Hand-over after the visit to the mower maker

The customer is a specialist maker of grounds-care machines who sells through dealers to orchards, councils and slope contractors. Their users still walk behind mowers on banks, and they slip. They want a remote-controlled tracked lawn mower, driven by someone who stands clear of it. They expect to sell 400 a year at a middle price: dealers will compare it with others, but it has to last and be repairable.

What it must do:
- Cut 860 mm wide in one pass.
- Set the cutting height from the remote, from 30 mm or lower to 100 mm or higher.
- Climb, turn and park on a 20 degree slope.
- Travel at 1.8 km/h or more.
- Mow for 1.5 hours at full load between stops.
- Obey from 25 m away. If the signal is lost, it must stop by itself.
- Bring the cutter to rest within 5 s, as ISO 5395 asks.
- Pass the foot of a bank at the usual cuts of 50 to 70 mm without its tail digging in.

Limits:
- Length 1,250 mm and width 1,400 mm, to fit the dealers' trailers.
- Height 750 mm, to pass under fruit branches.
- Mass 350 kg, for the trailer and its ramps.
- 24 V electrics, because the dealers' chargers and spares are 24 V.

It works in rain, wet grass, dust and flying stones, and dealers service it with ordinary hand tools.

The maker has a general fabrication and machine shop with assembly and painting. Around it are the usual suppliers: foundries, forges, plastics and rubber moulders, gear cutters, heat treaters, extruders, stampers, electronics assemblers, and stockists of engines, drives and hydraulics.

## Design

## What a 20 degree bank demands

I budget 277 kg. Adding up the pieces gives an estimate nearer 305 kg, so I size the drives for 305.

- Pull straight up the slope: 305 × 9.81 × sin 20° = 1,020 N.
- Climbing while turning, per track: 510 N of slope, 300 N of scrub (friction 0.8, 581 mm between the idlers, 1,090 mm between the tracks) and 140 N of rolling drag. That is 950 N.

## Where 860 mm of cut can go

| Choice | Taken | Rejected | Why it loses |
|---|---|---|---|
| Cutter's place | between the tracks | ahead of them | 801 mm of track plus an 860 mm cutting circle is 1,661 mm; the limit is 1,250 |
| Cutter's power | petrol engine | battery | 8.6 kW for 1.5 h is 13 kWh, about 370 kg of lead at 35 Wh/kg, and 360 A at 24 V |
| Engine's place | on the deck | on the frame | even if aligned midway, the blade belt would run 50 mm out of line at each end of the lift |
| Track drive | two electric gear motors | hydraulics from the engine | pressure hoses would have to follow the rising engine |

The width follows from the cut. From the centre: 430 to the knife tip, 11 of air, 3 of skirt, 26 to the track and 150 of track make 620, or 1,240 mm overall. The price is a strip of 190 mm beside the cutter that the machine can't reach along a wall.

## Tracks, sprockets and brakes

Eight links of 60 mm per turn give a pitch radius of 76.4 mm. At 71 rpm that is 2.04 km/h.

| Axis | Needs | Has |
|---|---|---|
| Each sprocket, climbing turn | 950 N × 0.0764 m = 73 N m | 2.55 N m × 42 × 0.85 = 91 N m, taken as 90 rated, 180 peak |
| Each sprocket, parked | 39 N m | 4 N m brake × 42 = 168 N m |
| Lift, both rams | 166 N m | 225 N m rated |
| Spindle | 38 N m allowed for grass | 25 N m × 1.6 × 0.95 = 38 N m with the alternator idle; at full output it takes about 5 N m from the engine and leaves 30, which misses the 38: fit a stronger engine, or prove by cutting trials that less will do |

At peak torque the sprocket key presses on its hub with 14.4 kN over 3 × 24 mm, or 200 MPa, so the hub is S355.

Each wheel runs on two sealed 6204 bearings on a fixed axle. The front idler sits in a sliding fork that goes 40 mm back. This slackens the endless track enough for its guide lugs to pass the idlers.

## Lifting the engine with the deck

About 112 kg hangs on the lift (an estimate, to be weighed). Two cranks 500 mm apart carry it on 155 mm levers and keep it level. The worst case is the highest cut, where the levers reach 151 mm: 112 × 9.81 × 0.151 = 166 N m. Two 1,500 N actuators push there on an effective arm of 82 mm and give 245 N m, or about 225 after pin friction. They use 72 mm of a 75 mm stroke, and their lead screws lock themselves.

Tie rods couple the cranks. Each is clamped to a slotted link once the deck hangs level, so welding errors don't tilt the cut.

The rear lugs hang in slots with 29 mm of upward travel. A round skid bar under the tail lets it ride up over the foot of a bank.

## A cutter that gives way to stones and stops in time

An XPB belt on 140 and 224 mm pulleys brings 3,300 rpm down to about 2,050. One disc carries two swinging knives. Each knife of about 0.49 kg pulls outward with 0.49 × 0.32 × 215² = 7 kN, held by an M16 screw in a hardened bush. The knives are flat, so they can fold under the disc.

An electromagnetic clutch with a spring brake sits on the crankshaft. Without current it releases and brakes the spindle with 25 N m: 0.48 kg m² × 215 / 25 = 4.1 s.

Front flaps hang on a rod. Clippings leave through 18 mm slots in the rear wall, behind a rubber flap.

## What 400 a year lets us make

No large press tools pay at this volume. Casting patterns and a simple rubber mould do: they serve 2,400 wheels, 400 each of spindle housing and spindle pulley, and 3,200 front flaps.

| Pieces | Material | Process, and what it asks |
|---|---|---|
| Side plates, deck | S355, 6 and 3 mm | laser, deck folded; gaps at the deck's corners |
| Beams, rear box, lugs, gussets, tubes | S235 | laser, fold or saw, then weld; the fork is two legs because a brake can't fold so deep a U |
| Nose, top cover, lid | DC01, 2 mm | laser, fold; 1 mm of play at each side plate |
| Wheels, spindle housing, spindle pulley | cast iron | sand-cast, turned; draft in the wheels' recesses |
| Axles, pivot rods, spindle, most pins | C45 | turned |
| Crank tubes and arms | S355 | sawn and laser-cut, welded; bush seats reamed afterwards |
| Sprockets and hubs | S355 | laser-cut plate welded to a turned, broached hub |
| Knives | 42CrMo4 | laser, hardened to 45 HRC, edge ground |
| Pivot and lug bushes | phosphor bronze | turned, pressed in |
| Front flaps; rear flap | natural rubber | moulded with a core pin; die-cut |

Bought: engine, clutch, alternator, gear motors, actuators, tracks, belts, bearings, batteries, motor controllers, radio, switches and lamps.

## Fuel, current and leads

The tank holds about 9.5 litres. At the engine's full 11 kW and an assumed 0.35 kg/kWh, that lasts 9.5 × 0.74 / (11 × 0.35) = 1.8 h.

The alternator gives 50 A at 28 V. Both track motors at rated torque take 70 A, so the two 20 Ah batteries supply the difference. That suits bursts, not an hour of it. Mowing a bank doesn't ask for an hour: climbing straight takes (510 + 140) × 0.0764 = 50 N m per track, so both draw 70 × 50 / 90 = 39 A, and clutch, lamps and coils add about 5. That makes 44 A of the alternator's 50; its output when hot is still to be measured. A climbing turn at 73 N m draws 62 A in all, but only while it turns.

Batteries, controllers and the control board stand in the rear box, under a lid with a seal and over drain holes. The aerial stands outside the steel. Leads to the deck hang in a loop that allows 100 mm of travel. Lamp leads run in conduit along the side plates.

The stop button cuts the contactor, fuel, clutch and starter. When the receiver's fail-safe reports a lost signal, the control drops the relay that holds the contactor and fuel tap, and releases the clutch as well.

## Building and servicing it

1. Weld and coat the frame, deck and cranks.
2. Fit wheels, gear motors and actuators to the frame.
3. Build the deck complete with spindle, engine, belts and cranks.
4. Raise it into the frame, push the two pivot rods through, and pin the rams through the side windows.
5. Fit sprockets, wind on the tracks and tension them.
6. Fit electrics and tank, set the actuators' end switches, then fit the covers.

The blade belt is tensioned by a nut on a draw rod once the jockey's screw is loosened, the alternator belt by sliding its stand. Six screws hold the nose and eight the top cover and lid.

## Check against the brief

| Target | Verdict |
|---|---|
| Cut 860 mm | met: 2 × 430 |
| Height 30 or lower to 100 or higher | met: 20 to 120 |
| 20 degree slope | drive and brakes meet it on paper; grip, tipping and engine lubrication to be tested |
| 1.8 km/h | met: 2.04 at rated motor speed |
| 1.5 h at full load | fuel for 1.8 h, and 44 of 50 A on a steady climb, by calculation; both to be tested. Meanwhile the cutter gets only about 30 of the 38 N m allowed, so a stronger engine or cutting trials must settle that. If both tracks pulled rated torque throughout, the batteries would last under an hour; if the buyer means that by full load, the alternator must grow |
| 25 m range, stop on lost signal | to be tested |
| Cutter stops in 5 s | 4.1 s by calculation, to be tested |
| Foot of a bank at cuts of 50 to 70 | 29 mm of float at the rear lugs; at a cut of 50 a sharp 20 degree foot takes up all of it, so the slots must be longer or the skid higher; to be tested |
| Length 1,250 | met: 1,080, lamp lens to isolator key |
| Width 1,400 | met: 1,240 |
| Height 750 | met: 649, at every cut |
| Mass 350 kg | met on the estimate of 305; 277 budgeted; to be weighed |
| 24 V | met: two 12 V batteries in series, 24 V motors and controls |
| Rain, wet grass, dust, flying stones | not shown: open gills in the side plates lead into the rear box, so baffles or sealed controllers must be settled, then spray, dust and thrown stones tested |
| Long life, ordinary hand tools | screws take spanners and hexagon keys; bearing changes by hand and the life of bearings, belts and welds are still to be worked out |
| Middle price | not costed |

Trade-offs, one of them still open:
- At high cuts the tail meets rubber buffers under the rear box. The float at the lugs falls to 21 mm at a cut of 90 and about 1 mm at 120.
- The lift has end switches but no position sensor, so the operator judges the heights between by eye. This stays open: the buyer must agree, or the actuators need position feedback.
- The engine's weight on the deck makes the lift work harder.

design.py (build123d, millimetres) builds the pieces and their assembly, and ends with product, the parts list, where each made piece names the folder of its shop programs. Its other words: bodies: what moves as one, the first standing still; joins: how the copies of a body hold; joints: a tree, each at 0 in the pose drawn; loops: pins that close a linkage; couples: gears, screws, belts and cables; cables: drawn only; order: each copy with the way it comes from, and how far; show: about six seconds of the product at work; yearly: how many are made in a year; spec: the ratings, loads, sizes and flows of such a product; drives: what moves each axis; tools: tool points with their payload. Part 1 of 4:

FILE: design.py
"""Radio-controlled tracked rotary mower, 860 mm cut. X forward, Y to the left, Z up."""

import math

from build123d import *


SIDES = (-1, 1)  # right, left

# Frame
HALF, SIDE_T = 454, 6
INNER = HALF - SIDE_T
SIDE_OUTLINE = [(436, 267, 2), (436, 449, 6), (103, 644.5), (-350, 644.5, 4), (-380, 400.5, 4), (-506, 400.5, 4), (-576, 319, 8), (-563, 200, 6),
                (-420, 200, 30), (-340, 135, 20), (105, 135, 10), (160, 250, 30)]
ACTUATOR_WINDOW = [(76, 329, 18), (361, 356, 18), (357, 414, 18), (178, 399, 20), (166, 505, 20), (96, 497, 15), (63, 455, 15)]
GEAR_WINDOW_W, GEAR_WINDOW_Z, GEAR_WINDOW_CORNER = 118, (338, 418), 28
GILL_FOOT, GILL_STEP, GILL_LENGTH, GILL_SHORTER, GILL_ANGLE, GILL_W, GILLS = (-307, 523), (60, -9.5), 117, 15, 47, 14, 6
BOX_GILLS, BOX_GILL_W = [((-490, 346), 25), ((-483, 323), 48), ((-455, 323), 48)], 9
CROSS_TUBE, CROSS_WALL = 30, 2.5
CROSS_TUBES = [(335, 445), (-185, 435), (-215, 629)]
RAIL, RAIL_AT = (6, 25), (94.5, 632)  # under the seam of top cover and nose
HOOP_WIRE, HOOP_R, HOOP_LEG = 5, 17, 30
CONDUIT_D, CONDUIT_BORE, CONDUIT_RIB, CONDUIT_CUFF, CONDUIT_Y = 13, 9, (1, 2, 4), 30, 441  # rib: height, width, pitch
CLIP_T, CLIP_W = 1.2, 6  # of the clips between hoops and conduit
CLIP_RISE = (HOOP_WIRE + CONDUIT_D) / 2 + CLIP_T
CONDUIT_START, CONDUIT_BENDS = (28, 373), [(100, 25), (190, -23), (150, 21), (130, -23)]  # radius and turn
TRAY_X, TRAY_Y, TRAY_TOP, TRAY_T, TRAY_NOTCH = (-196, 60), -123, 420, 4, (36, 44)
SHIELD_L, SHIELD_H = 225, 144  # the tray's edge, folded up between tank and engine
BOX_T, BOX_FRONT, BOX_BOTTOM, BOX_TOP = 3, -383, 223, 399
BOX_REAR = [(-563, BOX_BOTTOM), (-573, 315)]
FLOOR = BOX_BOTTOM + BOX_T
GROMMET_HOLE, GROMMET_Z, GROMMET_YS = 40, 350, (-400, 245, 310, 400)
DRAINS, DRAIN_D = [(x, y) for x in (-548, -402) for y in (-336, -262)] + [(-535, y) for y in (-150, 0, 150)] + [(-547, s * 440) for s in SIDES], 8

# Covers
COVER_T, COVER_R, HEIGHT = 2, 2, 649
COVER_PLAY = 1  # at each side plate, for the coat and the welded frame's tolerance
NOSE_HALF, COVER_HALF = INNER - COVER_PLAY, HALF + COVER_PLAY + COVER_T
NOSE = [(97, 648.5), (436, 449), (436, 267)]
NOSE_FLANGE, NOSE_SCREW_DEPTH = 26, 13
NOSE_LIP, NOSE_RELIEF = 22, 24  # folded in along the lower edge; cut back for the rail
NOSE_PIN, NOSE_PIN_AT, NOSE_PIN_DEPTH = (8, 12), (110, 330), 17  # the nose hangs on them while its screws are out
NOSE_SLOT, NOSE_SLOT_FIRST, NOSE_SLOT_PITCH, NOSE_SLOT_COLUMN = (90, 10), 97, (315, 49), 5
TOP = [(94, HEIGHT), (-354, HEIGHT), (-383, 412)]
TOP_FLANGE, TOP_SCREW_DEPTH = 30, 17
TOP_SLOT_FIRST, TOP_SLOT_PITCH, TOP_SLOT_W = -10, 84, 22
TOP_SLOTS = [[(-230, -202), (-170, -80), (-25, 25), (125, 182), (212, 290), (322, 400)],
             [(-230, -140), (-100, -70), (-25, 25), (125, 312), (356, 400)],
             [(-230, -140), (-100, -70), (-25, 25), (125, 182), (228, 400)],
             [(-155, -70), (-25, 25), (125, 225), (322, 400)]]
REAR_VENT, REAR_VENT_Y, REAR_VENT_DOWN = (240, 64), -270, 76
PIPE_SLOT_W, PIPE_SLOT_Y, PIPE_SLOT_DOWN = 108, 166, 24  # the tailpipe rises and falls in it
FILLER, FILLER_HOLE = (46, -320), 86
LID = [(-386, 405), (-508, 405), (-581, 320)]
LID_FLANGE, LID_SCREW_DEPTH = 25, 15
LID_LAP, LID_SEAL = 10, (12, 6)  # the lid runs on under the top cover's drip edge and presses a seal on the box's wall
PANEL_HOLE, PANEL_DOWN = 22.3, 52  # IEC 60947-5-1 hole for 22 mm controls
STOP_Y, METER_Y, LIGHT_SWITCH_Y, AERIAL = 0, 90, 160, (-450, -300)
ISOLATOR_Y, SOCKET_Y, REAR_WALL_UP = -110, -30, 52
LAMP_Y, LAMP_Z, LAMP_D, LAMP_PIVOT, LAMP_FOOT = 382, 350, 84, (456, 298), 30
LAMP_LEAD, LAMP_LEAD_HOLE = (LAMP_Y + 10, LAMP_Z + 17), 16
CLINCH_HOLE = {5: 6.4, 6: 8.7}
WELD_NUT = {8: (14, 5.6, 10.5), 10: (17, 6.9, 12.5)}  # DIN 929: flats, height, hole for its collar
CLEAR = {3: 3.4, 5: 5.5, 6: 6.6, 8: 9, 10: 11, 12: 13.5, 16: 17}

# Running gear
TRACK_Y, TRACK_W, TRACK_LINKS, PITCH_R, FIRST_LINK = 545, 150, 31, 89, 0.2
TRACK_INSIDE, TRACK_OUTSIDE, TREAD_H, GUIDE_H, GUIDE_Y, BAR_H, BAR_W = 82, 92, 18, 27, 29, 12, 18
AXLE_Z = TRACK_OUTSIDE + TREAD_H
REAR_IDLER, FRONT_IDLER, SPROCKET = (-290, AXLE_Z), (291, AXLE_Z), (-245, 280)
ROLLER_R = 66
ROLLER = (-80, AXLE_Z - TRACK_INSIDE + ROLLER_R)
WHEEL_W, WHEEL_HUB_W, WHEEL_HUB_D, WHEEL_WEB, WHEEL_RIM, WHEEL_GROOVE_W, WHEEL_GROOVE_H, WHEEL_BORE = 40, 56, 66, 12, 20, 21, 13, 41
WHEEL_BEARING, BEARING_PRESS = (20, 47, 14), 0.02  # 6204 in an N7 seat
BEAM_T, BEAM_TOP, BEAM_BOTTOM, BEAM_GAP = 5, 152, 77, 92
BEAM_OUT = TRACK_Y + BEAM_GAP / 2 + BEAM_T
BEAM_X, BEAM_TOP_X, BEAM_NOTCH, BEAM_SLOT_W = (-334, 162), (-299, 197), (-5, 40, 133), 48
BEAM_LIP, IDLER_NOTCH = 1, 21  # fork and front idler go 40 back under the beam's top, so that the track comes off
GUSSET_XS, GUSSET_FOOT, GUSSET_H = (-222, 52), 66, 96
BULKHEAD_X, BULKHEAD_T, KEEPER_L, PAD = 46, 12, 103, (50, 34, 12)
SLIDER, SLIDER_WALL, SLIDER_X, SLIDER_Z, SLIDER_CAP_T = (80, 50), 4, (104, 202), 121.5, 6
FORK_H, FORK_NOSE, SET_SCREW = 58, 27, (126, AXLE_Z)
TENSION_SCREW, DUST_SHIELD = 70, (58, 0.5)
AXLE_L, AXLE_COLLAR_D, AXLE_THREAD, SPACER_D = BEAM_GAP - 0.2, 26, 24, 27
SPROCKET_TEETH, SPROCKET_R, SPROCKET_T, SPROCKET_TIP, SPROCKET_POCKET_R, SPROCKET_HOLES = 8, 76.4, 10, 78.5, 24, (4, 45, 24)
HUB_D, HUB_SEAT_D, HUB_IN, HUB_OUT, CAP_T, CAP_SCREWS, CAP_THREAD = 64, 50, 528, 572, 5, 46, 14
SHAFT_D, KEY_W, KEY_H, KEY_SUNK, KEYWAY_OVER = 25, 8, 7, 4, 3.3  # DIN 6885 key
GEAR_BOLTS, GEAR_OFFSET, GEAR_DEPTH, GEAR_RATIO = 84, 78, 70, 42

# Lift
FRONT_PIVOT, CRANK_SPACING = (345, 296), 500
REAR_PIVOT = (FRONT_PIVOT[0] - CRANK_SPACING, FRONT_PIVOT[1])
LEVER_L, LEVER_ANGLE, ARM_L, ARM_ANGLE, ARM_T, RAM_ARM_T = 155, 213, 90, 90, 8, 10
TIE_L, TIE_ANGLE, TIE_ROD_T, TIE_ROD_W, TIE_ARM_Y = 70, 62, 6, 25, 376
TIE_SCREWS, TIE_SLOT = (47, 82), 6  # from the rear pin; rod and link are clamped in slots once the deck hangs level
FRONT_LEVER_Y, REAR_LEVER_Y, ACTUATOR_Y, ARM_Y = 437, 350, 424, 406
SHIM = (20.2, 28, 1.5)  # DIN 988, on both sides of each side plate; thinner or thicker ones suit the frame as welded
ROD_D, ROD_OUT, ROD_GROOVE = 20, HALF + 6.5, (19, HALF + SHIM[2] + 0.2, 1.3)  # groove for a DIN 471 circlip
ROD_PIN, ROD_PIN_Y = (4, 24), INNER + 2.4  # keeps the rod from turning in the left side plate
CRANK_D, CRANK_WALL, CRANK_HALF = 34, 6, 443
PIVOT_BUSH = (20.1, 25, 22, 34, 3)  # bore, seat, length, flange, its thickness
LUG_BUSH = (16, 20, ARM_T, 26, 2)
PLAY, END_PLAY, PRESS = 0.5, 0.3, 0.04
LUG_INSET = ARM_T + PLAY + LUG_BUSH[4]
FLOAT, FLOAT_PLAY = 29, 2  # the rear lugs hang in slots: the tail rides up over a bank, and their spacing may be that far out
BUFFER, BUFFER_X, BUFFER_Y = (30, 60, 5), -535, 75  # under the rear box: at a high cut the rising tail stops on them, below the floor screws
ACTUATOR_PIVOT, ACTUATOR_EYE, RAM_D, CLEVIS_T = (88, 358), 39, 25, 4
CLEVIS_GAP, CLEVIS_DROP = ACTUATOR_EYE + 1, 44  # the spacer between the lugs
E_CLIP = {16: (12, 23, 1.3), 10: (8, 16, 1)}  # DIN 6799 groove, outside and thickness for each pin
LIFT_PIN = (16, 2 * ARM_T + PLAY + LUG_BUSH[4] + 2 * END_PLAY, 26, 3.5)  # size, grip, head, its height
ACTUATOR_PIN = (10, 2 * (INNER - ACTUATOR_Y) + END_PLAY, 16, 3)
RAM_PIN = (10, RAM_D + PLAY + RAM_ARM_T + END_PLAY, 16, 3)
TIE_PIN = (10, ARM_T + PLAY + TIE_ROD_T + END_PLAY, 16, 3)
PIN_PLAY, PIN_END = 0.1, 4
CUT, CUT_RANGE = 70, (20, 120)

# Deck
DECK_TOP, DECK_T, DECK_HALF, DECK_FRONT, DECK_REAR, DECK_CORNER = 166, 3, 444, 419, -563, 255
DECK_LIP, SKIRT, SKIRT_FRONT = 19, 104, 88
SKID_D, SKID_R, SKID_LEG = 16, 24, 345  # a round bar under the tail's walls
GRILLE_SLOT, GRILLE_PITCH, GRILLE_SLOTS, GRILLE_Z = (40, 18), 27, 13, 108  # clippings leave above the knives, and a foot can't enter
RIB, RIB_WALL, RIB_XS, RUNNER_YS = 40, 2, (-285, 202), (-88, 88, 320)  # a ladder of square tube under lugs, engine and spindle
FLAPS, FLAP_W, FLAP_T, FLAP_BOTTOM, FLAP_ROD, FLAP_ROD_D, FLAP_HEAD = 8, 101, 6, 66, (394, 151), 10, 20
FLAP_PITCH, FLAP_ROD_HALF, CLIP_HOLE_Y = 2 * (DECK_HALF - DECK_T) / FLAPS - 0.1, DECK_HALF + 10, DECK_HALF + 3.6
REAR_FLAP, REAR_FLAP_T, REAR_FLAP_Z, REAR_FLAP_PITCH, STRIP = (370, 72), 5, 144, 108, (25, 3)
CABLE_CLIP = (352, 72)

# Cutter
SPINDLE, CUT_D, KNIFE_CIRCLE = (-88, 0), 860, 245  # a flap that is bent inward rises over the knives before it reaches them
SPINDLE_BEARING = (30, 62, 16)  # 6206
HOUSING_D, HOUSING_FLANGE, HOUSING_DROP, HOUSING_BORE, HOUSING_BOLTS = 80, (136, 10), 62, 56, 110
HOUSING_SEATS, BEARING_FLOAT = (62.02, 61.99), 0.5  # the lower outer ring slides in H7, clear of its shoulder; the upper is pressed in K7 and locates
COLLAR, SPINDLE_ENDS, END_THREAD, END_WASHER = (38, 8), (-89, 44), 24, (48, 9)
SPINDLE_KEYS = [(-80.3, 20), (27, 28)]  # middle and length; the disc's key has a square end, over the end washer
SPINDLE_KEY_SEATS = [(SPINDLE_KEYS[0][0] - KEY_W / 2, SPINDLE_KEYS[0][1] + KEY_W), SPINDLE_KEYS[1]]  # the lower runs out at the spindle's end
DISC_D, DISC_T, DISC_PILOT, DISC_BOLTS, DISC_HOLES = 566, 5, 50, 72, (6, 155, 120)
DISC_HUB_D, CUP_D, CUP_H = 98, 86, 14
KNIFE_T, KNIFE_EDGE, KNIFE_BACK, KNIFE_BEVEL, KNIFE_BEVEL_FROM = 5, 36, 24, 25, 55
KNIFE_L = CUT_D / 2 - KNIFE_CIRCLE
KNIFE_BUSH = (32, KNIFE_T + 1, 50, 5)  # barrel, its length, flange, its thickness
DISC_Z = CUT + KNIFE_T + PLAY

# Engine and belts
CRANK, ENGINE_Z, ENGINE_BOLTS, CRANKSHAFT = (50, 205), 290, 254, (25.4, 80, 6.35)
CRANK_SCREW, CRANK_WASHER = (11.11, 1.27, 38.1, 15.9, 7.1), (11.5, 38, 5)  # 7/16-20 UNF: size, pitch, length, flats, head
EXHAUST, EXHAUST_Z, EXHAUST_WAY, EXHAUST_BOLTS = (-132, -205), 154, 150, 56  # the silencer's outlet, on the engine
STACK, STACK_R, STACK_RISE, STACK_RUN, STACK_FLANGE_T, GASKET_T = (28, 2), 50, 94, 414, 6, 1.5  # tube and wall, then its centre line
PEDESTAL_T, PEDESTAL_X, PEDESTAL_Y, PEDESTAL_FOOT, PEDESTAL_NOTCH = 5, (-160, 130), (-115, 130), 40, (-30, 52)  # the notch is the blade belt's way
PEDESTAL_PAD, PAD_XS, PAD_YS = (30, 240, 15), (-184, 154), (-95, 5, 105)
PEDESTAL_BOLTS = [(PAD_XS[0], PAD_YS[1]), (PAD_XS[0], PAD_YS[2]), (PAD_XS[1], PAD_YS[0]), (PAD_XS[1], PAD_YS[2])]
PEDESTAL_Z, CLUTCH_LEAD = DECK_TOP + PEDESTAL_PAD[2], (-45, 16)  # the lead's place and hole
BLADE_BELT_Z, ALTERNATOR_BELT_Z = 198, 264
SPA, SPB, GROOVE_ANGLE = (11, 2.75, 11), (14, 3.5, 14), 36  # ISO 4183 grooves: datum width, height over it, depth under it
CLUTCH_PULLEY, SPINDLE_PULLEY, JOCKEY_PULLEY, PULLEY_RIM, PULLEY_HUB_D = 140, 224, 112, 26, 50  # datum diameters, SPB
ENGINE_PULLEY, ALTERNATOR_PULLEY, ENGINE_PULLEY_Z = 112, 71, (254, 278)  # SPA
CLUTCH_Z, CLUTCH_STOP_Z = (198, ENGINE_PULLEY_Z[0]), 243
JOCKEY, JOCKEY_TRAVEL, JOCKEY_HUB = (110, -82), (-116, 10), 26  # slid in, it gives the belt 81 of slack; drawn out, it takes up 40
JOCKEY_RAIL, JOCKEY_RAIL_T, JOCKEY_RAIL_Y, RAIL_END_T = (50, 19), 3, (-154, 32), 5
JOCKEY_BLOCK, DRAW_ROD, DRAW_THREAD = (35, 50, 15), 100, 16
ALTERNATOR, ALTERNATOR_Z, ALTERNATOR_SCREWS = (200, -296), 287, 104
STAND_T, STAND_HALF, STAND_FOOT, STAND_W, STAND_BOLTS, STAND_TRAVEL = 4, 70, 36, 120, (180, 60), 40
BELT_COVER_X, BELT_COVER_Y, BELT_COVER_H, GUARD_FOOT = (-214, 172), (-182, 172), 60, 26
BELT_COVER_SCREWS = [(-170, -198), (30, -198), (-183, 188)]
BELT_GUARD, BELT_GUARD_T, BELT_GUARD_H, BELT_GUARD_W, BELT_GUARD_SCREWS = [(178, 84), (238, -232)], 3, 116, 155, (195, 280)
WALL_NOTCH_W, HEAD_NOTCH_W = 12, 20  # in the guard's top, for the sliding stand's rear wall and the head of the alternator's screw

# Fuel tank
TANK, TANK_SIZE, TANK_T, TANK_R, TANK_BOTTOM = (-19, -275), (250, 220, 182), 2, 10, 426
TANK_FOOT, TANK_BOLTS, NECK, OUTLET, OUTLET_BOSS = (110, 28), (70, 258), (52, 44, 26), (73, -205), (24, 14)
SPILL_COLLAR, NIPPLE, NIPPLE_Z = (85, 2, 36), (10, 1.5, 24), 7  # tube, wall, length

# Electrics in the rear box
BATTERY, BATTERY_X, BATTERY_Y = (77, 181, 167), -440, 95
BATTERY_PLAY, BATTERY_PAD, PAD_SQUEEZE = 3, (70, 40, 8), 2.5
CRADLE_T, CRADLE_REAR, STRAP_W, STRAP_T, STRAP_SCREW_X, STRAP_HOOK_Z = 6, -508, 40, 2, -495, 370
CONTROLLER, CONTROLLER_HOLES = (-472, 394), (140, 72)
BOARD, BOARD_SIZE, BOARD_T, BOARD_HOLES, BOARD_Z = (-472, 273), (150, 110), 1.6, (48, 100), FLOOR + 10
CASE, CASE_WALL, CASE_LID_H, CASE_SCREWS, CASE_WINDOW, PLUG_ROW = (160, 140, 55), 2.5, 9, (146, 126), (22, 102), 63
FUSE, CHARGE_FUSE, CONTACTOR, RECEIVER, FOOT_HOLES = (-436, -225), (-516, -225), (-436, -300), (-516, -300), 60
SOLENOID = (-20, 395)  # on the deck, beside the starter
BOARD_PLUGS = {**{name: (PLUG_ROW, y) for name, y in (("supply", -36), ("lift", -12), ("stop", 2), ("lamps", 15), ("deck", 37))},
               **{name: (-PLUG_ROW, y) for name, y in (("receiver", -34), ("controllers", -9), ("panel", 11), ("contactor", 32))}}
# Each lead of the board: its plug, how far beside the plug's middle it rises, and its diameter
BOARD_LEADS = {"lift feed": ("supply", 0, -10, 4), "earth": ("supply", 0, -2, 5), "supply": ("supply", 0, 8, 4), "right actuator": ("lift", 4.5, 0, 6), "left actuator": ("lift", -4.5, 0, 6),
               "stop": ("stop", 0, 0, 5), "right lamp": ("lamps", 4.5, 0, 6), "left lamp": ("lamps", -4.5, 0, 6), "deck": ("deck", 0, 0, 7), "receiver": ("receiver", 0, 0, 5),
               "right controller": ("controllers", 0, -4, 4), "left controller": ("controllers", 0, 4, 4), "meter": ("panel", 0, -3.5, 4), "light switch": ("panel", 0, 3.5, 4),
               "contactor": ("contactor", 0, -4, 4), "fuel tap": ("contactor", 0, 4, 4)}


def polar(centre, length, angle):
    return centre[0] + length * math.cos(math.radians(angle)), centre[1] + length * math.sin(math.radians(angle))


def heading(a, b):
    return math.degrees(math.atan2(b[1] - a[1], b[0] - a[0]))


def along(a, b, distance, left=0.0):
    """The point that lies so far along the line a to b, and so far to its left."""
    return polar(polar(a, distance, heading(a, b)), left, heading(a, b) + 90)


def grid(centre, size):
    return [(centre[0] + i * size[0] / 2, centre[1] + j * size[1] / 2) for i in (-1, 1) for j in (-1, 1)]


def ring(centre, diameter, count, first=0):
    return [polar(centre, diameter / 2, first + 360 * k / count) for k in range(count)]


def conduit_way():
    """The start of the ribs, then the middle and the end of each bend."""
    points, way = [CONDUIT_START], 0
    for radius, turn in CONDUIT_BENDS:
        for _ in range(2):
            points.append(polar(points[-1], 2 * radius * math.sin(math.radians(abs(turn) / 4)), way + turn / 4))
            way += turn / 2
    return points


def lift_angle(cut):
    """How far the cranks turn for that cutting height."""
    return math.degrees(math.asin((polar((0, 0), LEVER_L, LEVER_ANGLE)[1] + cut - CUT) / LEVER_L)) + LEVER_ANGLE - 180


PIVOTS = (FRONT_PIVOT, REAR_PIVOT)
LEVER_YS, TIE_ARM_YS = (FRONT_LEVER_Y, REAR_LEVER_Y), (TIE_ARM_Y, TIE_ARM_Y - TIE_ROD_T)
LIFT_PINS = [polar(p, LEVER_L, LEVER_ANGLE) for p in PIVOTS]
TIE_PINS = [polar(p, TIE_L, TIE_ANGLE) for p in PIVOTS]
RAM_EYE = polar(FRONT_PIVOT, ARM_L, ARM_ANGLE)
ACTUATOR_L, ACTUATOR_TILT = math.dist(ACTUATOR_PIVOT, RAM_EYE), heading(ACTUATOR_PIVOT, RAM_EYE)
# The end switches are the lift's stops. They are set on the machine, to these lengths at the lowest and the highest cut
ACTUATOR_ENDS = [math.dist(ACTUATOR_PIVOT, polar(FRONT_PIVOT, ARM_L, ARM_ANGLE - lift_angle(cut))) for cut in CUT_RANGE]
NOSE_SCREWS = [along(*NOSE[:2], 70, -NOSE_SCREW_DEPTH), along(*NOSE[:2], 265, -NOSE_SCREW_DEPTH), along(*NOSE[1:], 131, -NOSE_SCREW_DEPTH)]
NOSE_PINS = [along(*NOSE[:2], distance, -NOSE_PIN_DEPTH) for distance in NOSE_PIN_AT]
CONDUIT_WAY = conduit_way()
HOOPS = [(x + s * CONDUIT_CUFF / 2, z + HOOP_R - CLIP_RISE) for s, (x, z) in zip(SIDES, (CONDUIT_WAY[0], CONDUIT_WAY[-1]))]
TOP_SCREWS = [along(*TOP[:2], 91, TOP_SCREW_DEPTH), along(*TOP[1:], 121, TOP_SCREW_DEPTH)]
LID_SCREWS = [along(*LID[:2], 66, LID_SCREW_DEPTH), along(*LID[1:], 98, LID_SCREW_DEPTH)]
WHEELS = (REAR_IDLER, ROLLER, FRONT_IDLER)
TRACK_CORNERS = [(REAR_IDLER, PITCH_R), (FRONT_IDLER, PITCH_R), (SPROCKET, SPROCKET_R)]
FLOOR_SCREWS = [*(p for s in SIDES for p in grid((CONTROLLER[0], s * CONTROLLER[1]), CONTROLLER_HOLES)),
                *((x + i * FOOT_HOLES / 2, y) for x, y in (FUSE, CHARGE_FUSE, CONTACTOR, RECEIVER) for i in (-1, 1))]
FLOOR_NUTS = FLOOR_SCREWS + grid(BOARD, CASE_SCREWS)
LEAD_PLACES = {name: (BOARD_PLUGS[socket][0] + x, BOARD_PLUGS[socket][1] + y) for name, (socket, x, y, _) in BOARD_LEADS.items()}
BOARD_SCREWS = [(i * BOARD_HOLES[0], j * BOARD_HOLES[1] / 2) for i in (-1, 0, 1) for j in (-1, 1)]
REAR_FLAP_YS = [(k - 1.5) * REAR_FLAP_PITCH for k in range(4)]


def spans(corners):
    """The pitch line of a track or belt, anticlockwise and wheel by wheel: where the straight starts, its way and length, then the wheel that it runs onto, its radius and the angle of wrap."""
    pairs = list(zip(corners, corners[1:] + corners[:1]))
    ways = [heading(a, b) + math.degrees(math.asin((ra - rb) / math.dist(a, b))) for (a, ra), (b, rb) in pairs]
    return [(polar(a, ra, way - 90), way, math.sqrt(math.dist(a, b) ** 2 - (ra - rb) ** 2), b, rb, (onward - way) % 360)
            for ((a, ra), (b, rb)), way, onward in zip(pairs, ways, ways[1:] + ways[:1])]


def link(k):
    """Where link k of the track lies on the pitch line, and the way it runs."""
    run = (k + FIRST_LINK) / TRACK_LINKS * sum(length + radius * math.radians(wrap) for _, _, length, _, radius, wrap in spans(TRACK_CORNERS))
    for start, way, length, centre, radius, wrap in spans(TRACK_CORNERS):
        if run <= length:
            return polar(start, run, way), way
        turn = math.degrees((run - length) / radius)
        if turn <= wrap:
            return polar(centre, radius, way + turn - 90), way + turn
        run -= length + radius * math.radians(wrap)


SPROCKET_PHASE = min(map(link, range(TRACK_LINKS)), key=lambda place: math.dist(place[0], SPROCKET))[1] - 90


def outline(points, plane=Plane.XY):
    """A polygon; a third number rounds that corner."""
    with BuildSketch(plane) as shape:
        Polygon(*[p[:2] for p in points], align=None)
        for x, y, radius in (p for p in points if len(p) > 2):
            fillet(shape.vertices().sort_by_distance((x, y, 0))[0], radius)
    return shape.sketch


def folded(points, t, r, plane=Plane.XZ):
    """The section of a folded sheet, which lies to the left of the points; r is the inside radius."""
    near, far = [points[0]], [along(points[0], points[1], 0, t)]
    for a, b, c in zip(points, points[1:], points[2:]):
        turn = (heading(b, c) - heading(a, b) + 180) % 360 - 180
        near.append((*b, r + t if turn > 0 else r))
        far.append((*along(b, c, t * math.tan(math.radians(turn / 2)), t), r if turn > 0 else r + t))
    return outline([*near, points[-1], along(points[-1], points[-2], 0, -t), *far[::-1]], plane)


def flange(a, b, up, t, span, leg):
    """A flange folded down along the outside corner a to b of a face that looks up and lies to the left; the inside radius is t.
    span: where the bend begins and ends; leg: its outline, along the corner and down from it."""
    a, up = Vector(a), Vector(up)
    way = (Vector(b) - a).normalized()
    out = way.cross(up)
    with BuildPart() as part:
        with BuildSketch(Plane(a + way * span[0] - (out + up) * 2 * t, x_dir=up, z_dir=way)):
            Circle(2 * t)
            Circle(t, mode=Mode.SUBTRACT)
            Rectangle(2 * t, 2 * t, align=Align.MIN, mode=Mode.INTERSECT)
        extrude(amount=span[1] - span[0])
        extrude(outline(leg, Plane(a, x_dir=way, z_dir=-out)), t)
    return part.part


def panel(a, b):
    """The outer face of the panel a to b of a cover whose metal lies to the left: x across the machine, y from a toward b."""
    out = polar((0, 0), 1, heading(a, b) - 90)
    return Plane((a[0], 0, a[1]), x_dir=(0, 1, 0), z_dir=(out[0], 0, out[1]))


def cover(points, half, depth, lip=0, relief=0):
    """A cover folded once across the machine, with mitred flanges down both sides; a lip stiffens its first edge, and the flanges stop short of its last by relief."""
    t, (a, b, c) = COVER_T, points
    slope = math.tan(math.radians((heading(b, c) - heading(a, b)) % 360 / 2))
    near, far = 2 * t * slope + 0.5, depth * slope + 0.5
    start, first, second = 2 * t + 0.5 if lip else 0, math.dist(a, b), math.dist(b, c) - relief
    legs = [((a, b), (start, first - near), [(start, 2 * t), (first - near, 2 * t), (first - far, depth), (start, depth, 6)]),
            ((b, c), (near, second), [(near, 2 * t), (second, 2 * t), (second, depth, 6), (far, depth)])]
    with BuildPart() as part:
        extrude(folded([along(a, b, 0, lip), *points] if lip else points, t, COVER_R), half - 2 * t, both=True)
        for (p, q), span, leg in legs:
            side = flange((p[0], half, p[1]), (q[0], half, q[1]), panel(p, q).z_dir, t, span, leg)
            add([side, side.mirror(Plane.XZ)])
    return part.part


def turned(profile):
    """The half section of a round piece: radius and height."""
    return outline(profile, Plane.XZ)


def holes(points, d, plane=Plane.XY):
    with BuildSketch(plane) as shape:
        with Locations(*points):
            Circle(d / 2)
    return shape.sketch


def tapped(d, pitch, depth, top, way=-1):
    """The half section of a blind tapped hole on the axis, with its tap drill's hole three pitches deeper."""
    core, end = (d - pitch) / 2, depth + 3 * pitch
    return turned([(0, top), (d / 2, top), (d / 2, top + way * depth), (core, top + way * depth), (core, top + way * end), (0, top + way * (end + 0.36 * core))])


def groove(datum, z, size):
    """The corners of a belt groove, from below."""
    (width, over, under), slope = size, math.tan(math.radians(GROOVE_ANGLE / 2))
    rim, root = width / 2 + over * slope, width / 2 - under * slope
    return [(datum / 2 + over, z - rim), (datum / 2 - under, z - root), (datum / 2 - under, z + root), (datum / 2 + over, z + rim)]


def keyway(bore, width=KEY_W, over=KEYWAY_OVER):
    with BuildSketch() as shape:
        Rectangle(bore / 2 + over, width, align=(Align.MIN, Align.CENTER))
    return shape.sketch


def key_seat(d, z, length, width=KEY_W, sunk=KEY_SUNK):
    """The floor of a key's seat in a shaft, on its +x side."""
    with BuildSketch(Plane.YZ.offset(d / 2 - sunk)) as shape:
        with Locations((0, z)):
            SlotOverall(length, width, rotation=90)
    return shape.sketch


ON_FLOOR = (Align.CENTER, Align.CENTER, Align.MIN)
HANGING = (Align.CENTER, Align.CENTER, Align.MAX)


# Frame

def make_side_plate():
    w, (z0, z1), c = GEAR_WINDOW_W / 2, GEAR_WINDOW_Z, GEAR_WINDOW_CORNER
    window = [(SPROCKET[0] + x, z, 5) for x, z in ((-w, z0), (w, z0), (w, z1 - c), (w - c, z1), (c - w, z1), (-w, z1 - c))]
    gills = [((GILL_FOOT[0] + k * GILL_STEP[0], GILL_FOOT[1] + k * GILL_STEP[1]), GILL_LENGTH - k * GILL_SHORTER, GILL_W) for k in range(GILLS)]
    with BuildPart() as part:
        with BuildSketch(Plane.XZ):
            add(outline(SIDE_OUTLINE))
            add([outline(ACTUATOR_WINDOW), outline(window)], mode=Mode.SUBTRACT)
            for foot, length, width in gills + [(*gill, BOX_GILL_W) for gill in BOX_GILLS]:
                with Locations(polar(foot, length / 2, GILL_ANGLE)):
                    SlotCenterToCenter(length, width, rotation=GILL_ANGLE, mode=Mode.SUBTRACT)
            add([holes(PIVOTS, ROD_D + 0.3), holes(NOSE_SCREWS, CLEAR[6]), holes(TOP_SCREWS + LID_SCREWS, 6)], mode=Mode.SUBTRACT)  # M6 for top cover and lid
            with Locations(*PIVOTS):
                Rectangle(ROD_PIN[1] + 0.6, ROD_PIN[0] + 0.3, mode=Mode.SUBTRACT)  # notches under the circlip
            add([holes([SPROCKET], 50.5), holes(grid(SPROCKET, (GEAR_BOLTS, GEAR_BOLTS)), CLEAR[8])], mode=Mode.SUBTRACT)
        extrude(amount=SIDE_T / 2, both=True)
    return part.part


def box_section(w, h, wall):
    with BuildSketch() as shape:
        RectangleRounded(w, h, 2 * wall)
        RectangleRounded(w - 2 * wall, h - 2 * wall, wall, mode=Mode.SUBTRACT)
    return shape.sketch


def make_cross_tube():
    with BuildPart() as part:
        extrude(box_section(CROSS_TUBE, CROSS_TUBE, CROSS_WALL), INNER, both=True)
    return part.part


def make_rear_box():
    with BuildPart() as part:
        extrude(folded([*BOX_REAR[::-1], (BOX_FRONT, BOX_BOTTOM), (BOX_FRONT, BOX_TOP)], BOX_T, BOX_T), INNER, both=True)
        with BuildSketch(Plane.YZ.offset(BOX_FRONT)):
            add(holes([(y, GROMMET_Z) for y in GROMMET_YS], GROMMET_HOLE))
            with Locations(*[(s * BATTERY_Y, STRAP_HOOK_Z + STRAP_T) for s in SIDES]):
                Rectangle(STRAP_W + 1, STRAP_T + 2, align=(Align.CENTER, Align.MAX))
        extrude(amount=-BOX_T, mode=Mode.SUBTRACT)
        with BuildSketch(Plane.XY.offset(BOX_BOTTOM)):
            add([holes(FLOOR_NUTS, CLINCH_HOLE[5]), holes(DRAINS, DRAIN_D)])
            add(holes([(STRAP_SCREW_X, s * BATTERY_Y) for s in SIDES], 10))
        extrude(amount=BOX_T, mode=Mode.SUBTRACT)
        up = math.dist(*BOX_REAR) - REAR_WALL_UP
        extrude(holes([(ISOLATOR_Y, up), (SOCKET_Y, up)], PANEL_HOLE, panel(*BOX_REAR[::-1])), -BOX_T, mode=Mode.SUBTRACT)
    return part.part


def make_battery_cradle():
    front, half = BATTERY_X + BATTERY[0] / 2 + 8, BATTERY_Y + BATTERY[1] / 2 + 10
    with BuildPart() as part:
        with BuildSketch():
            add(outline([(front, -half, 8), (front, half, 8), (CRADLE_REAR, half, 8), (CRADLE_REAR, -half, 8)]))
            with Locations(*[(BATTERY_X, s * BATTERY_Y) for s in SIDES]):
                RectangleRounded(BATTERY[0] + BATTERY_PLAY, BATTERY[1] + BATTERY_PLAY, 3, mode=Mode.SUBTRACT)
            add(holes([(STRAP_SCREW_X, s * BATTERY_Y) for s in SIDES], 6), mode=Mode.SUBTRACT)  # M6
        extrude(amount=CRADLE_T)
    return part.part


def make_tank_tray():
    (x0, x1), bend = TRAY_X, 2 * TRAY_T
    with BuildPart() as part:
        notch = [(x1 - deep, OUTLET[1] + s * TRAY_NOTCH[1] / 2, 6) for deep, s in ((0, -1), (TRAY_NOTCH[0], -1), (TRAY_NOTCH[0], 1), (0, 1))]  # lets the fuel tap pass
        extrude(outline([(x0, -INNER), (x1, -INNER), *notch, (x1, TRAY_Y - bend), (x0, TRAY_Y - bend, 5)]), TRAY_T)
        add(flange((x1 - SHIELD_L, TRAY_Y, 0), (x1, TRAY_Y, 0), (0, 0, -1), TRAY_T, (0, SHIELD_L), [(0, bend), (SHIELD_L, bend), (SHIELD_L, SHIELD_H, 15), (0, SHIELD_H, 15)]))
        extrude(holes(grid(TANK, TANK_BOLTS), CLINCH_HOLE[6]), TRAY_T, mode=Mode.SUBTRACT)
        extrude(holes([(TANK[0] - 45, TANK[1])], 150), TRAY_T, mode=Mode.SUBTRACT)
    return part.part


def make_actuator_lug():
    low = -CLEVIS_DROP - CROSS_TUBE / 2 - 4
    with BuildPart() as part:
        with BuildSketch(Plane.XZ):
            Circle(12)
            add(outline([(-22, low, 3), (22, low, 3), (22, -32), (12, -22), (12, 0), (-12, 0), (-12, -22), (-22, -32)]))
            Circle(ACTUATOR_PIN[0] / 2 + 0.1, mode=Mode.SUBTRACT)
        extrude(amount=CLEVIS_T / 2, both=True)
    return part.part


def make_lug_spacer():
    with BuildPart() as part:
        extrude(box_section(CROSS_TUBE, CROSS_TUBE, CROSS_WALL), CLEVIS_GAP / 2, both=True)
    return part.part


def make_hood_rail():
    with BuildPart() as part:
        Box(*RAIL, 2 * INNER)
    return part.part


def make_cable_hoop():
    """A U of round wire along x; its ends are welded to the side plate."""
    with BuildPart() as part:
        with BuildLine() as path:
            for s in SIDES:
                Line((0, s * HOOP_R), (HOOP_LEG, s * HOOP_R))
            ThreePointArc((HOOP_LEG, -HOOP_R), (HOOP_LEG + HOOP_R, 0), (HOOP_LEG, HOOP_R))
        sweep(holes([(HOOP_R, 0)], HOOP_WIRE, Plane.YZ), path.wire())
    return part.part


def make_nose_pin():
    return make_dowel(*NOSE_PIN)


# Running gear

def make_left_beam():
    (x0, x1), (rear, front), (n0, n1, notch) = BEAM_TOP_X, BEAM_X, BEAM_NOTCH
    bend, depth, out = 2 * BEAM_T, BEAM_TOP - BEAM_BOTTOM, BEAM_OUT - 2 * BEAM_T
    nose = (depth - bend) / 2 - 0.5
    leg = [(rear, bend, nose), (x1, bend), (x1, bend + BEAM_LIP), (front, bend + BEAM_LIP), (front, depth, 3), (n1, depth, 10), (n1, BEAM_TOP - notch, 5),
           (n0, BEAM_TOP - notch, 5), (n0, depth, 10), (rear, depth, nose)]
    with BuildPart() as part:
        with BuildSketch(Plane.XY.offset(BEAM_TOP)):
            add(outline([(x0, HALF), (105, HALF), (x1, HALF + 30, 10), (x1, out), (x0, out)]))
            with Locations((ROLLER[0], TRACK_Y)):
                RectangleRounded(100, BEAM_SLOT_W, 5, mode=Mode.SUBTRACT)
            with Locations((REAR_IDLER[0], TRACK_Y)):
                RectangleRounded(180, BEAM_SLOT_W, 5, mode=Mode.SUBTRACT)
            with Locations((x1, TRACK_Y)):
                RectangleRounded(2 * IDLER_NOTCH, BEAM_SLOT_W, 5, mode=Mode.SUBTRACT)
        extrude(amount=-BEAM_T)
        add(flange((x1, BEAM_OUT, BEAM_TOP), (x0, BEAM_OUT, BEAM_TOP), (0, 0, 1), BEAM_T, (0, x1 - x0), [(x1 - x, *rest) for x, *rest in leg]))
        face = Plane.XZ.offset(-BEAM_OUT)
        extrude(holes([REAR_IDLER, ROLLER], 10.5, face), BEAM_T, mode=Mode.SUBTRACT)
        extrude(holes([SET_SCREW], 10, face), BEAM_T, mode=Mode.SUBTRACT)  # M10
    return part.part


def make_right_beam():
    with BuildPart() as part:
        add(make_left_beam())
        mirror(about=Plane.XZ, mode=Mode.REPLACE)
    return part.part


def make_beam_cheek():
    (rear, front), top = BEAM_X, BEAM_TOP - BEAM_T
    with BuildPart() as part:
        with BuildSketch(Plane.XZ):
            add(outline([(rear, BEAM_BOTTOM, 32), (front, BEAM_BOTTOM, 3), (front, top), (rear, top, 32)]))
            add([holes([REAR_IDLER, ROLLER], 10.5), holes([SET_SCREW], 10)], mode=Mode.SUBTRACT)  # M10 for the set screw
        extrude(amount=BEAM_T / 2, both=True)
    return part.part


def make_gusset():
    with BuildPart() as part:
        extrude(outline([(6, 0), (GUSSET_FOOT, 0), (GUSSET_FOOT, 4), (5, GUSSET_H), (0, GUSSET_H), (0, 6)], Plane.YZ), BEAM_T / 2, both=True)
    return part.part


def make_bulkhead():
    w, top, bottom = BEAM_GAP / 2, BEAM_TOP - BEAM_T - SLIDER_Z, -SLIDER[1] / 2 - 0.5 - BEAM_T
    with BuildPart() as part:
        extrude(outline([(-w, bottom), (w, bottom), (w, top - 6), (w - 6, top), (6 - w, top), (-w, top - 6)], Plane.YZ), BULKHEAD_T)
        extrude(holes([(0, 0)], 12, Plane.YZ), BULKHEAD_T, mode=Mode.SUBTRACT)  # M12
    return part.part


def make_keeper():
    with BuildPart() as part:
        Box(KEEPER_L, BEAM_GAP, BEAM_T, align=(Align.MIN, Align.CENTER, Align.MAX))
        extrude(holes([(18, 0)], 20), -BEAM_T, mode=Mode.SUBTRACT)  # drain
    return part.part


def make_guide_pad():
    """Guides the slider, and doubles the thread of the set screw."""
    length, height, below = PAD
    with BuildPart() as part:
        with BuildSketch():
            with Locations((0, height / 2 - below)):
                RectangleRounded(length, height, 5)
            Circle(5, mode=Mode.SUBTRACT)  # M10
        extrude(amount=BEAM_T / 2, both=True)
    return part.part


def make_slider():
    with BuildPart() as part:
        extrude(box_section(*SLIDER, SLIDER_WALL), SLIDER_X[1] - SLIDER_X[0])
    return part.part


def make_slider_cap():
    with BuildPart() as part:
        with BuildSketch():
            RectangleRounded(SLIDER[0] - 4, SLIDER[1] - 4, 6)
            with Locations((24, 0)):
                Circle(4, mode=Mode.SUBTRACT)  # vent
        extrude(amount=-SLIDER_CAP_T)
    return part.part


def make_fork_leg():
    # A brake can't fold so deep a U, so two legs are welded back to back
    half, back, h = BEAM_GAP / 2 + BEAM_T, SLIDER_X[1] - FRONT_IDLER[0], FORK_H / 2
    with BuildPart() as part:
        extrude(folded([(FORK_NOSE, half), (back, half), (back, 0)], BEAM_T, BEAM_T, Plane.XY), h, both=True)
        with BuildSketch(Plane.XZ):
            with BuildLine():
                Polyline((FORK_NOSE - 14, h), (back, h), (back, -h), (FORK_NOSE - 14, -h))
                ThreePointArc((FORK_NOSE - 14, -h), (FORK_NOSE - 0.5, 0), (FORK_NOSE - 14, h))
            make_face()
            Circle(10.5 / 2, mode=Mode.SUBTRACT)
        extrude(amount=half, both=True, mode=Mode.INTERSECT)
    return part.part


def wheel_face(radius):
    """One side of a cast wheel, from the hub's edge to the rim's edge; the recess has draft."""
    hub, rim = WHEEL_HUB_D / 2, radius - WHEEL_RIM
    return [(hub - 1, WHEEL_HUB_W / 2), (hub + 0.5, WHEEL_WEB / 2, 3), (rim - 1, WHEEL_WEB / 2, 3), (rim, WHEEL_W / 2)]


def wheel(radius):
    seat, width, end = WHEEL_BEARING[1] - BEARING_PRESS, WHEEL_BEARING[2], WHEEL_HUB_W / 2
    half = [(WHEEL_BORE / 2, end - width), (seat / 2, end - width), (seat / 2, end - 0.5), (seat / 2 + 0.5, end), *wheel_face(radius), (radius - 1, WHEEL_W / 2),
            (radius, WHEEL_W / 2 - 1), (radius, WHEEL_GROOVE_W / 2), (radius - WHEEL_GROOVE_H, WHEEL_GROOVE_W / 2)]
    with BuildPart() as part:
        revolve(turned(half + [(r, -z, *rest) for r, z, *rest in half[::-1]]), Axis.Z)
    return part.part


def make_idler():
    return wheel(TRACK_INSIDE)


def make_road_roller():
    return wheel(ROLLER_R)


def axle_profile():
    r, collar, end = WHEEL_BEARING[0] / 2 - 0.005, WHEEL_HUB_W / 2 - WHEEL_BEARING[2], AXLE_L / 2
    return [(r - 1, end), (r, end - 1), (r, collar), (AXLE_COLLAR_D / 2, collar)]


def make_axle():
    half, end = [(0, AXLE_L / 2), *axle_profile()], AXLE_L / 2
    with BuildPart() as part:
        revolve(turned(half + [(r, -z) for r, z in half[::-1]]), Axis.Z)
        for way in (-1, 1):
            revolve(tapped(10, 1.5, AXLE_THREAD, -way * end, way), Axis.Z, mode=Mode.SUBTRACT)
    return part.part


def sleeve(bore, outside, length, edge=0.0):
    with BuildPart() as part:
        Cylinder(outside / 2, length, align=ON_FLOOR)
        Hole(bore / 2)
        if edge:
            chamfer(part.edges().filter_by(GeomType.CIRCLE), edge)
    return part.part


AXLE_SPACER = (WHEEL_BEARING[0] + 0.2, SPACER_D, (BEAM_GAP - WHEEL_HUB_W) / 2 - DUST_SHIELD[1])


def make_axle_spacer():
    return sleeve(*AXLE_SPACER, 0.3)


def make_sprocket():
    count, radius, d = SPROCKET_HOLES
    with BuildPart() as part:
        with BuildSketch() as shape:
            Circle(SPROCKET_TIP)
            with PolarLocations(SPROCKET_R - PITCH_R + TRACK_INSIDE - BAR_H + SPROCKET_POCKET_R, SPROCKET_TEETH):
                Circle(SPROCKET_POCKET_R, mode=Mode.SUBTRACT)
            fillet(shape.vertices(), 4)
            with PolarLocations(radius, count, 180 / SPROCKET_TEETH):
                Circle(d / 2, mode=Mode.SUBTRACT)
            Circle(HUB_SEAT_D / 2 + 0.15, mode=Mode.SUBTRACT)
        extrude(amount=SPROCKET_T / 2, both=True)
    return part.part


HUB_L, HUB_STEP = HUB_OUT - HUB_IN, TRACK_Y + SPROCKET_T / 2 - HUB_IN


def make_sprocket_hub():
    bore, seat, r = SHAFT_D / 2, HUB_SEAT_D / 2, HUB_D / 2
    with BuildPart() as part:
        revolve(turned([(bore + 0.5, 0), (seat - 1, 0), (seat, 1), (seat, HUB_STEP), (r, HUB_STEP), (r, HUB_L - 1), (r - 1, HUB_L), (bore, HUB_L), (bore, 0.5)]), Axis.Z)
        extrude(keyway(SHAFT_D), HUB_L, mode=Mode.SUBTRACT)
        for x, y in ring((0, 0), CAP_SCREWS, 2, 90):
            revolve(tapped(8, 1.25, CAP_THREAD, HUB_L).moved(Pos(x, y)), Axis((x, y, 0), (0, 0, 1)), mode=Mode.SUBTRACT)
    return part.part


def make_hub_cap():
    with BuildPart() as part:
        with BuildSketch():
            add(outline([(0, -50, 11), (27, 0, 23), (0, 50, 11), (-27, 0, 23)]))
            add(holes([(0, 0), *ring((0, 0), CAP_SCREWS, 2, 90)], CLEAR[8]), mode=Mode.SUBTRACT)
        extrude(amount=CAP_T)
    return part.part


SHAFT_WASHER, COUNTERSINK = (28, 6), {8: 17.9, 12: 26.9, 16: 35.8}  # ISO 10642 heads


def sunk_washer(size, d, t, edge):
    sink, bore = COUNTERSINK[size] / 2, CLEAR[size] / 2
    with BuildPart() as part:
        revolve(turned([(bore, 0), (d / 2, 0), (d / 2, t - edge), (d / 2 - edge, t), (sink, t), (bore, t - sink + bore)]), Axis.Z)
    return part.part


def make_shaft_washer():
    return sunk_washer(8, *SHAFT_WASHER, 1)


# Lift

def pivot_rod_end():
    (d, start, width), r = ROD_GROOVE, ROD_D / 2
    return [(r - 1, ROD_OUT), (r, ROD_OUT - 1), (r, start + width), (d / 2, start + width), (d / 2, start), (r, start)]


def make_pivot_rod():
    half = [(0, ROD_OUT), *pivot_rod_end()]
    with BuildPart() as part:
        revolve(turned(half + [(r, -z) for r, z in half[::-1]]), Axis.Z)
        extrude(holes([(0, ROD_PIN_Y)], ROD_PIN[0], Plane.YZ), ROD_D, both=True, mode=Mode.SUBTRACT)
    return part.part


CRANK_SEAT_L = PIVOT_BUSH[2] + 3


def make_crank_tube():
    with BuildPart() as part:
        Cylinder(CRANK_D / 2, 2 * CRANK_HALF)
        Hole(CRANK_D / 2 - CRANK_WALL)
        r, end = PIVOT_BUSH[1] / 2, CRANK_HALF - CRANK_SEAT_L
        for s in SIDES:
            revolve(turned([(0, s * CRANK_HALF), (r, s * CRANK_HALF), (r, s * end), (0, s * (end - 0.6 * r))]), Axis.Z, mode=Mode.SUBTRACT)
    return part.part


def bush_profile(bore, seat, length, collar, t):
    r = (seat + PRESS) / 2
    return [(r - 0.4, -length), (r, 1 - length), (r, 0), (collar / 2, 0), (collar / 2, t)]


def bush(*sizes):
    bore, length, t = sizes[0] / 2, sizes[2], sizes[4]
    with BuildPart() as part:
        revolve(turned([(bore + 0.3, -length), *bush_profile(*sizes), (bore + 0.3, t), (bore, t - 0.3), (bore, 0.3 - length)]), Axis.Z)
    return part.part


def make_pivot_bush():
    return bush(*PIVOT_BUSH)


def make_lug_bush():
    return bush(*LUG_BUSH)


def arm(length, eye, pin, t=ARM_T):
    """A crank arm along x, welded over the tube."""
    boss = CRANK_D / 2 + 8
    lean = math.degrees(math.acos((boss - eye) / length))
    with BuildPart() as part:
        with BuildSketch():
            with BuildLine():
                ThreePointArc(polar((0, 0), boss, lean), (-boss, 0), polar((0, 0), boss, -lean))
                ThreePointArc(polar((length, 0), eye, lean), (length + eye, 0), polar((length, 0), eye, -lean))
                for s in SIDES:
                    Line(polar((0, 0), boss, s * lean), polar((length, 0), eye, s * lean))
            make_face()
            add([holes([(0, 0)], CRANK_D + 0.3), holes([(length, 0)], pin)], mode=Mode.SUBTRACT)
        extrude(amount=t / 2, both=True)
    return part.part


def make_lift_lever():
    return arm(LEVER_L, 16, LIFT_PIN[0])


def make_actuator_arm():
    return arm(ARM_L, 15, RAM_PIN[0], RAM_ARM_T)


def make_tie_arm():
    return arm(TIE_L, 13, TIE_PIN[0])


def make_tie_rod():
    """From the front pin toward -x."""
    screws = [(x - CRANK_SPACING, 0) for x in TIE_SCREWS]
    with BuildPart() as part:
        with BuildSketch():
            SlotCenterPoint((screws[0][0] / 2, 0), (0, 0), TIE_ROD_W)
            add([holes([(0, 0)], TIE_PIN[0]), holes(screws, CLEAR[8])], mode=Mode.SUBTRACT)
        extrude(amount=TIE_ROD_T / 2, both=True)
    return part.part


def make_tie_link():
    """From the rear pin toward +x."""
    with BuildPart() as part:
        with BuildSketch():
            SlotCenterPoint(((TIE_SCREWS[1] + TIE_SLOT / 2) / 2, 0), (0, 0), TIE_ROD_W)
            Circle(TIE_PIN[0] / 2, mode=Mode.SUBTRACT)
            with Locations(*[(x, 0) for x in TIE_SCREWS]):
                SlotCenterToCenter(TIE_SLOT, CLEAR[8], mode=Mode.SUBTRACT)
        extrude(amount=TIE_ROD_T / 2, both=True)
    return part.part


def pin(d, grip, head, height):
    """A clevis pin, with its head above z = 0 and a groove for a DIN 6799 clip."""
    (root, _, clip), r = E_CLIP[d], (d - PIN_PLAY) / 2
    end = -grip - clip - PIN_END
    with BuildPart() as part:
        revolve(turned([(0, end), (r - 0.8, end), (r, end + 0.8), (r, -grip - clip - 0.05), (root / 2, -grip - clip - 0.05), (root / 2, -grip), (r, -grip), (r, 0),
                        (head / 2, 0), (head / 2, height - 0.8), (head / 2 - 0.8, height), (0, height)]), Axis.Z)
    return part.part


def make_lift_pin():
    return pin(*LIFT_PIN)


def make_actuator_pin():
    return pin(*ACTUATOR_PIN)


def make_ram_pin():
    return pin(*RAM_PIN)


def make_tie_pin():
    return pin(*TIE_PIN)


# Deck

PEDESTAL_HOLES = [(CRANK[0] + x, CRANK[1] + y) for x, y in PEDESTAL_BOLTS]
CLIP_SCREW = (CABLE_CLIP[0] - 14, CABLE_CLIP[1])
GUARD_SCREWS = BELT_COVER_SCREWS + [along(*BELT_GUARD, distance, GUARD_FOOT - 10) for distance in BELT_GUARD_SCREWS]

SOLENOID_SCREWS, TAIL = ring(SOLENOID, FOOT_HOLES, 2, 90), SKIRT - SKID_D


def make_deck():
    bend, up, corner = 2 * DECK_T, (0, 0, 1), DECK_REAR + DECK_CORNER
    edge = [(DECK_FRONT, DECK_HALF, DECK_TOP), (corner, DECK_HALF, DECK_TOP), (DECK_REAR, DECK_HALF - DECK_CORNER, DECK_TOP)]
    side, slant, back = DECK_FRONT - corner, math.dist(*edge[1:]), 2 * edge[2][1]
    knee = bend * math.tan(math.radians(22.5))
    top = [(DECK_FRONT - bend, DECK_HALF - bend), (corner + knee, DECK_HALF - bend), (DECK_REAR + bend, edge[2][1] - knee)]
    gap, start = DECK_T * math.tan(math.radians(22.5)) + 0.3, knee + 2
    with BuildPart() as part:
        extrude(outline(top + [(x, -y) for x, y in top[::-1]], Plane.XY.offset(DECK_TOP)), -DECK_T)
        skirts = [flange(edge[0], edge[1], up, DECK_T, (bend + 2, side - start),
                         [(0, bend), (side - gap, bend), (side - gap, SKIRT), (260, SKIRT, 60), (120, SKIRT_FRONT, 60), (0, SKIRT_FRONT, 24)]),
                  flange(edge[1], edge[2], up, DECK_T, (start, slant - start), [(gap, bend), (slant - gap, bend), (slant - gap, TAIL), (gap, TAIL)])]
        add(skirts + [skirt.mirror(Plane.XZ) for skirt in skirts])
        wide = 2 * DECK_HALF
        add(flange((DECK_FRONT, -DECK_HALF, DECK_TOP), edge[0], up, DECK_T, (bend + 2, wide - bend - 2),
                   [(DECK_T + 0.5, bend), (wide - DECK_T - 0.5, bend), (wide - DECK_T - 0.5, DECK_LIP), (DECK_T + 0.5, DECK_LIP)]))
        add(flange(edge[2], (DECK_REAR, -edge[2][1], DECK_TOP), up, DECK_T, (start, back - start),
                   [(gap, bend), (back - gap, bend), (back - gap, TAIL), (gap, TAIL)]))
        with BuildSketch(Plane.XY.offset(DECK_TOP)):
            add([holes([SPINDLE], HOUSING_D + 0.3), holes(ring(SPINDLE, HOUSING_BOLTS, 4), CLEAR[10]), holes(GUARD_SCREWS, CLINCH_HOLE[6])])
            add([holes(grid(ALTERNATOR, STAND_BOLTS), WELD_NUT[8][2]), holes([CLIP_SCREW], CLEAR[6]), holes(SOLENOID_SCREWS, CLEAR[5])])
        extrude(amount=-DECK_T, mode=Mode.SUBTRACT)
        extrude(holes([FLAP_ROD], FLAP_ROD_D + 0.5, Plane.XZ), DECK_HALF, both=True, mode=Mode.SUBTRACT)
        with BuildSketch(Plane.YZ.offset(DECK_REAR)):
            add(holes([(y, REAR_FLAP_Z) for y in REAR_FLAP_YS], CLEAR[6]))
            with Locations((0, GRILLE_Z)):
                with GridLocations(GRILLE_PITCH, 0, GRILLE_SLOTS, 1):
                    SlotOverall(*GRILLE_SLOT, rotation=90)
        extrude(amount=DECK_T, mode=Mode.SUBTRACT)
    return part.part


RIB_HALF, RUNNER_HALF = DECK_HALF - 2 * DECK_T, (RIB_XS[1] - RIB_XS[0] - RIB) / 2


def make_deck_rib():
    with BuildPart() as part:
        extrude(box_section(RIB, RIB, RIB_WALL), RIB_HALF, both=True)
    return part.part


def make_deck_runner():
    with BuildPart() as part:
        extrude(box_section(RIB, RIB, RIB_WALL), RUNNER_HALF, both=True)
    return part.part


SKID_CORNER = (DECK_REAR + DECK_T / 2, DECK_HALF - DECK_CORNER - DECK_T / 2 * math.tan(math.radians(22.5)))
SKID_END = polar(SKID_CORNER, SKID_LEG, 45)


def make_skid():
    with BuildPart() as part:
        with BuildLine() as path:
            FilletPolyline(SKID_END, SKID_CORNER, *[(x, -y) for x, y in (SKID_CORNER, SKID_END)], radius=SKID_R)
        sweep(holes([(0, 0)], SKID_D, Plane((*SKID_END, 0), z_dir=(1, 1, 0))), path.wire())
    return part.part


LUG_H = LIFT_PINS[0][1] - DECK_TOP


def lug_outline():
    return outline([(-30, -LUG_H), (30, -LUG_H), (30, 6 - LUG_H), (19, -8), (19, 19, 18.5), (-19, 19, 18.5), (-19, -8), (-30, 6 - LUG_H)])


def make_deck_lug():
    with BuildPart() as part:
        with BuildSketch(Plane.XZ):
            add(lug_outline())
            Circle(LUG_BUSH[1] / 2, mode=Mode.SUBTRACT)
        extrude(amount=ARM_T / 2, both=True)
    return part.part


def make_float_lug():
    with BuildPart() as part:
        with BuildSketch(Plane.XZ):
            add(lug_outline())
            with Locations((0, -(FLOAT + PIN_PLAY) / 2)):
                SlotOverall(LIFT_PIN[0] + FLOAT, LIFT_PIN[0] + 2 * FLOAT_PLAY, rotation=90, mode=Mode.SUBTRACT)
        extrude(amount=ARM_T / 2, both=True)
    return part.part


FLAP_BORE = FLAP_ROD_D + 0.2


def make_front_flap():
    """Its head lies flat under the deck, so that the flap hangs stiffly and gives by bending."""
    w, t, top, low = FLAP_HEAD / 2, FLAP_T / 2, DECK_TOP - DECK_T - FLAP_ROD[1], FLAP_BOTTOM - FLAP_ROD[1]
    with BuildPart() as part:
        extrude(outline([(-w, top, 2), (-w, -w, 7), (w, -w, 7), (w, top, 2)], Plane.XZ), FLAP_PITCH / 2, both=True)
        end = FLAP_PITCH / 2
        extrude(outline([(-end, -w), (end, -w), (end, top - 4), (end - 4, top), (4 - end, top), (-end, top - 4)], Plane.YZ), w, both=True, mode=Mode.INTERSECT)
        extrude(outline([(-t, 0), (-t, low, 1), (t, low, 1), (t, 0)], Plane.XZ), FLAP_W / 2, both=True)
        extrude(holes([(0, 0)], FLAP_BORE, Plane.XZ), FLAP_PITCH / 2, both=True, mode=Mode.SUBTRACT)
    return part.part


CLIP_HOLE_D = 3


def make_flap_rod():
    with BuildPart() as part:
        Cylinder(FLAP_ROD_D / 2, 2 * FLAP_ROD_HALF)
        extrude(holes([(0, s * CLIP_HOLE_Y) for s in SIDES], CLIP_HOLE_D, Plane.YZ), FLAP_ROD_D, both=True, mode=Mode.SUBTRACT)
    return part.part


def make_rear_flap():
    with BuildPart() as part:
        with BuildSketch():
            with Locations((0, STRIP[0] / 2)):
                RectangleRounded(*REAR_FLAP, 5, align=(Align.CENTER, Align.MAX))
            add(holes([(y, 0) for y in REAR_FLAP_YS], CLEAR[6]), mode=Mode.SUBTRACT)
        extrude(amount=REAR_FLAP_T)
    return part.part


def make_flap_strip():
    with BuildPart() as part:
        with BuildSketch():
            RectangleRounded(REAR_FLAP[0], STRIP[0], 5)
            add(holes([(y, 0) for y in REAR_FLAP_YS], CLEAR[6]), mode=Mode.SUBTRACT)
        extrude(amount=STRIP[1])
    return part.part


# Cutter; z = 0 of the spindle's pieces is the top of the deck

def make_spindle_housing():
    (lower, upper), width = (d / 2 for d in HOUSING_SEATS), SPINDLE_BEARING[2]
    (d, t), r, low = HOUSING_FLANGE, HOUSING_D / 2, -HOUSING_DROP
    shoulder = low + width + BEARING_FLOAT
    with BuildPart() as part:
        revolve(turned([(lower + 0.5, low), (r - 1, low), (r, low + 1), (r, 0), (d / 2, 0), (d / 2, t - 1), (d / 2 - 1, t), (upper + 0.5, t), (upper, t - 0.5),
                        (upper, t - width), (HOUSING_BORE / 2, t - width), (HOUSING_BORE / 2, shoulder), (lower, shoulder), (lower, low + 0.5)]), Axis.Z)
        extrude(holes(ring((0, 0), HOUSING_BOLTS, 4), CLEAR[10]), t, mode=Mode.SUBTRACT)
    return part.part


JOURNAL = SPINDLE_BEARING[0] + 0.01  # k5 in the bearings
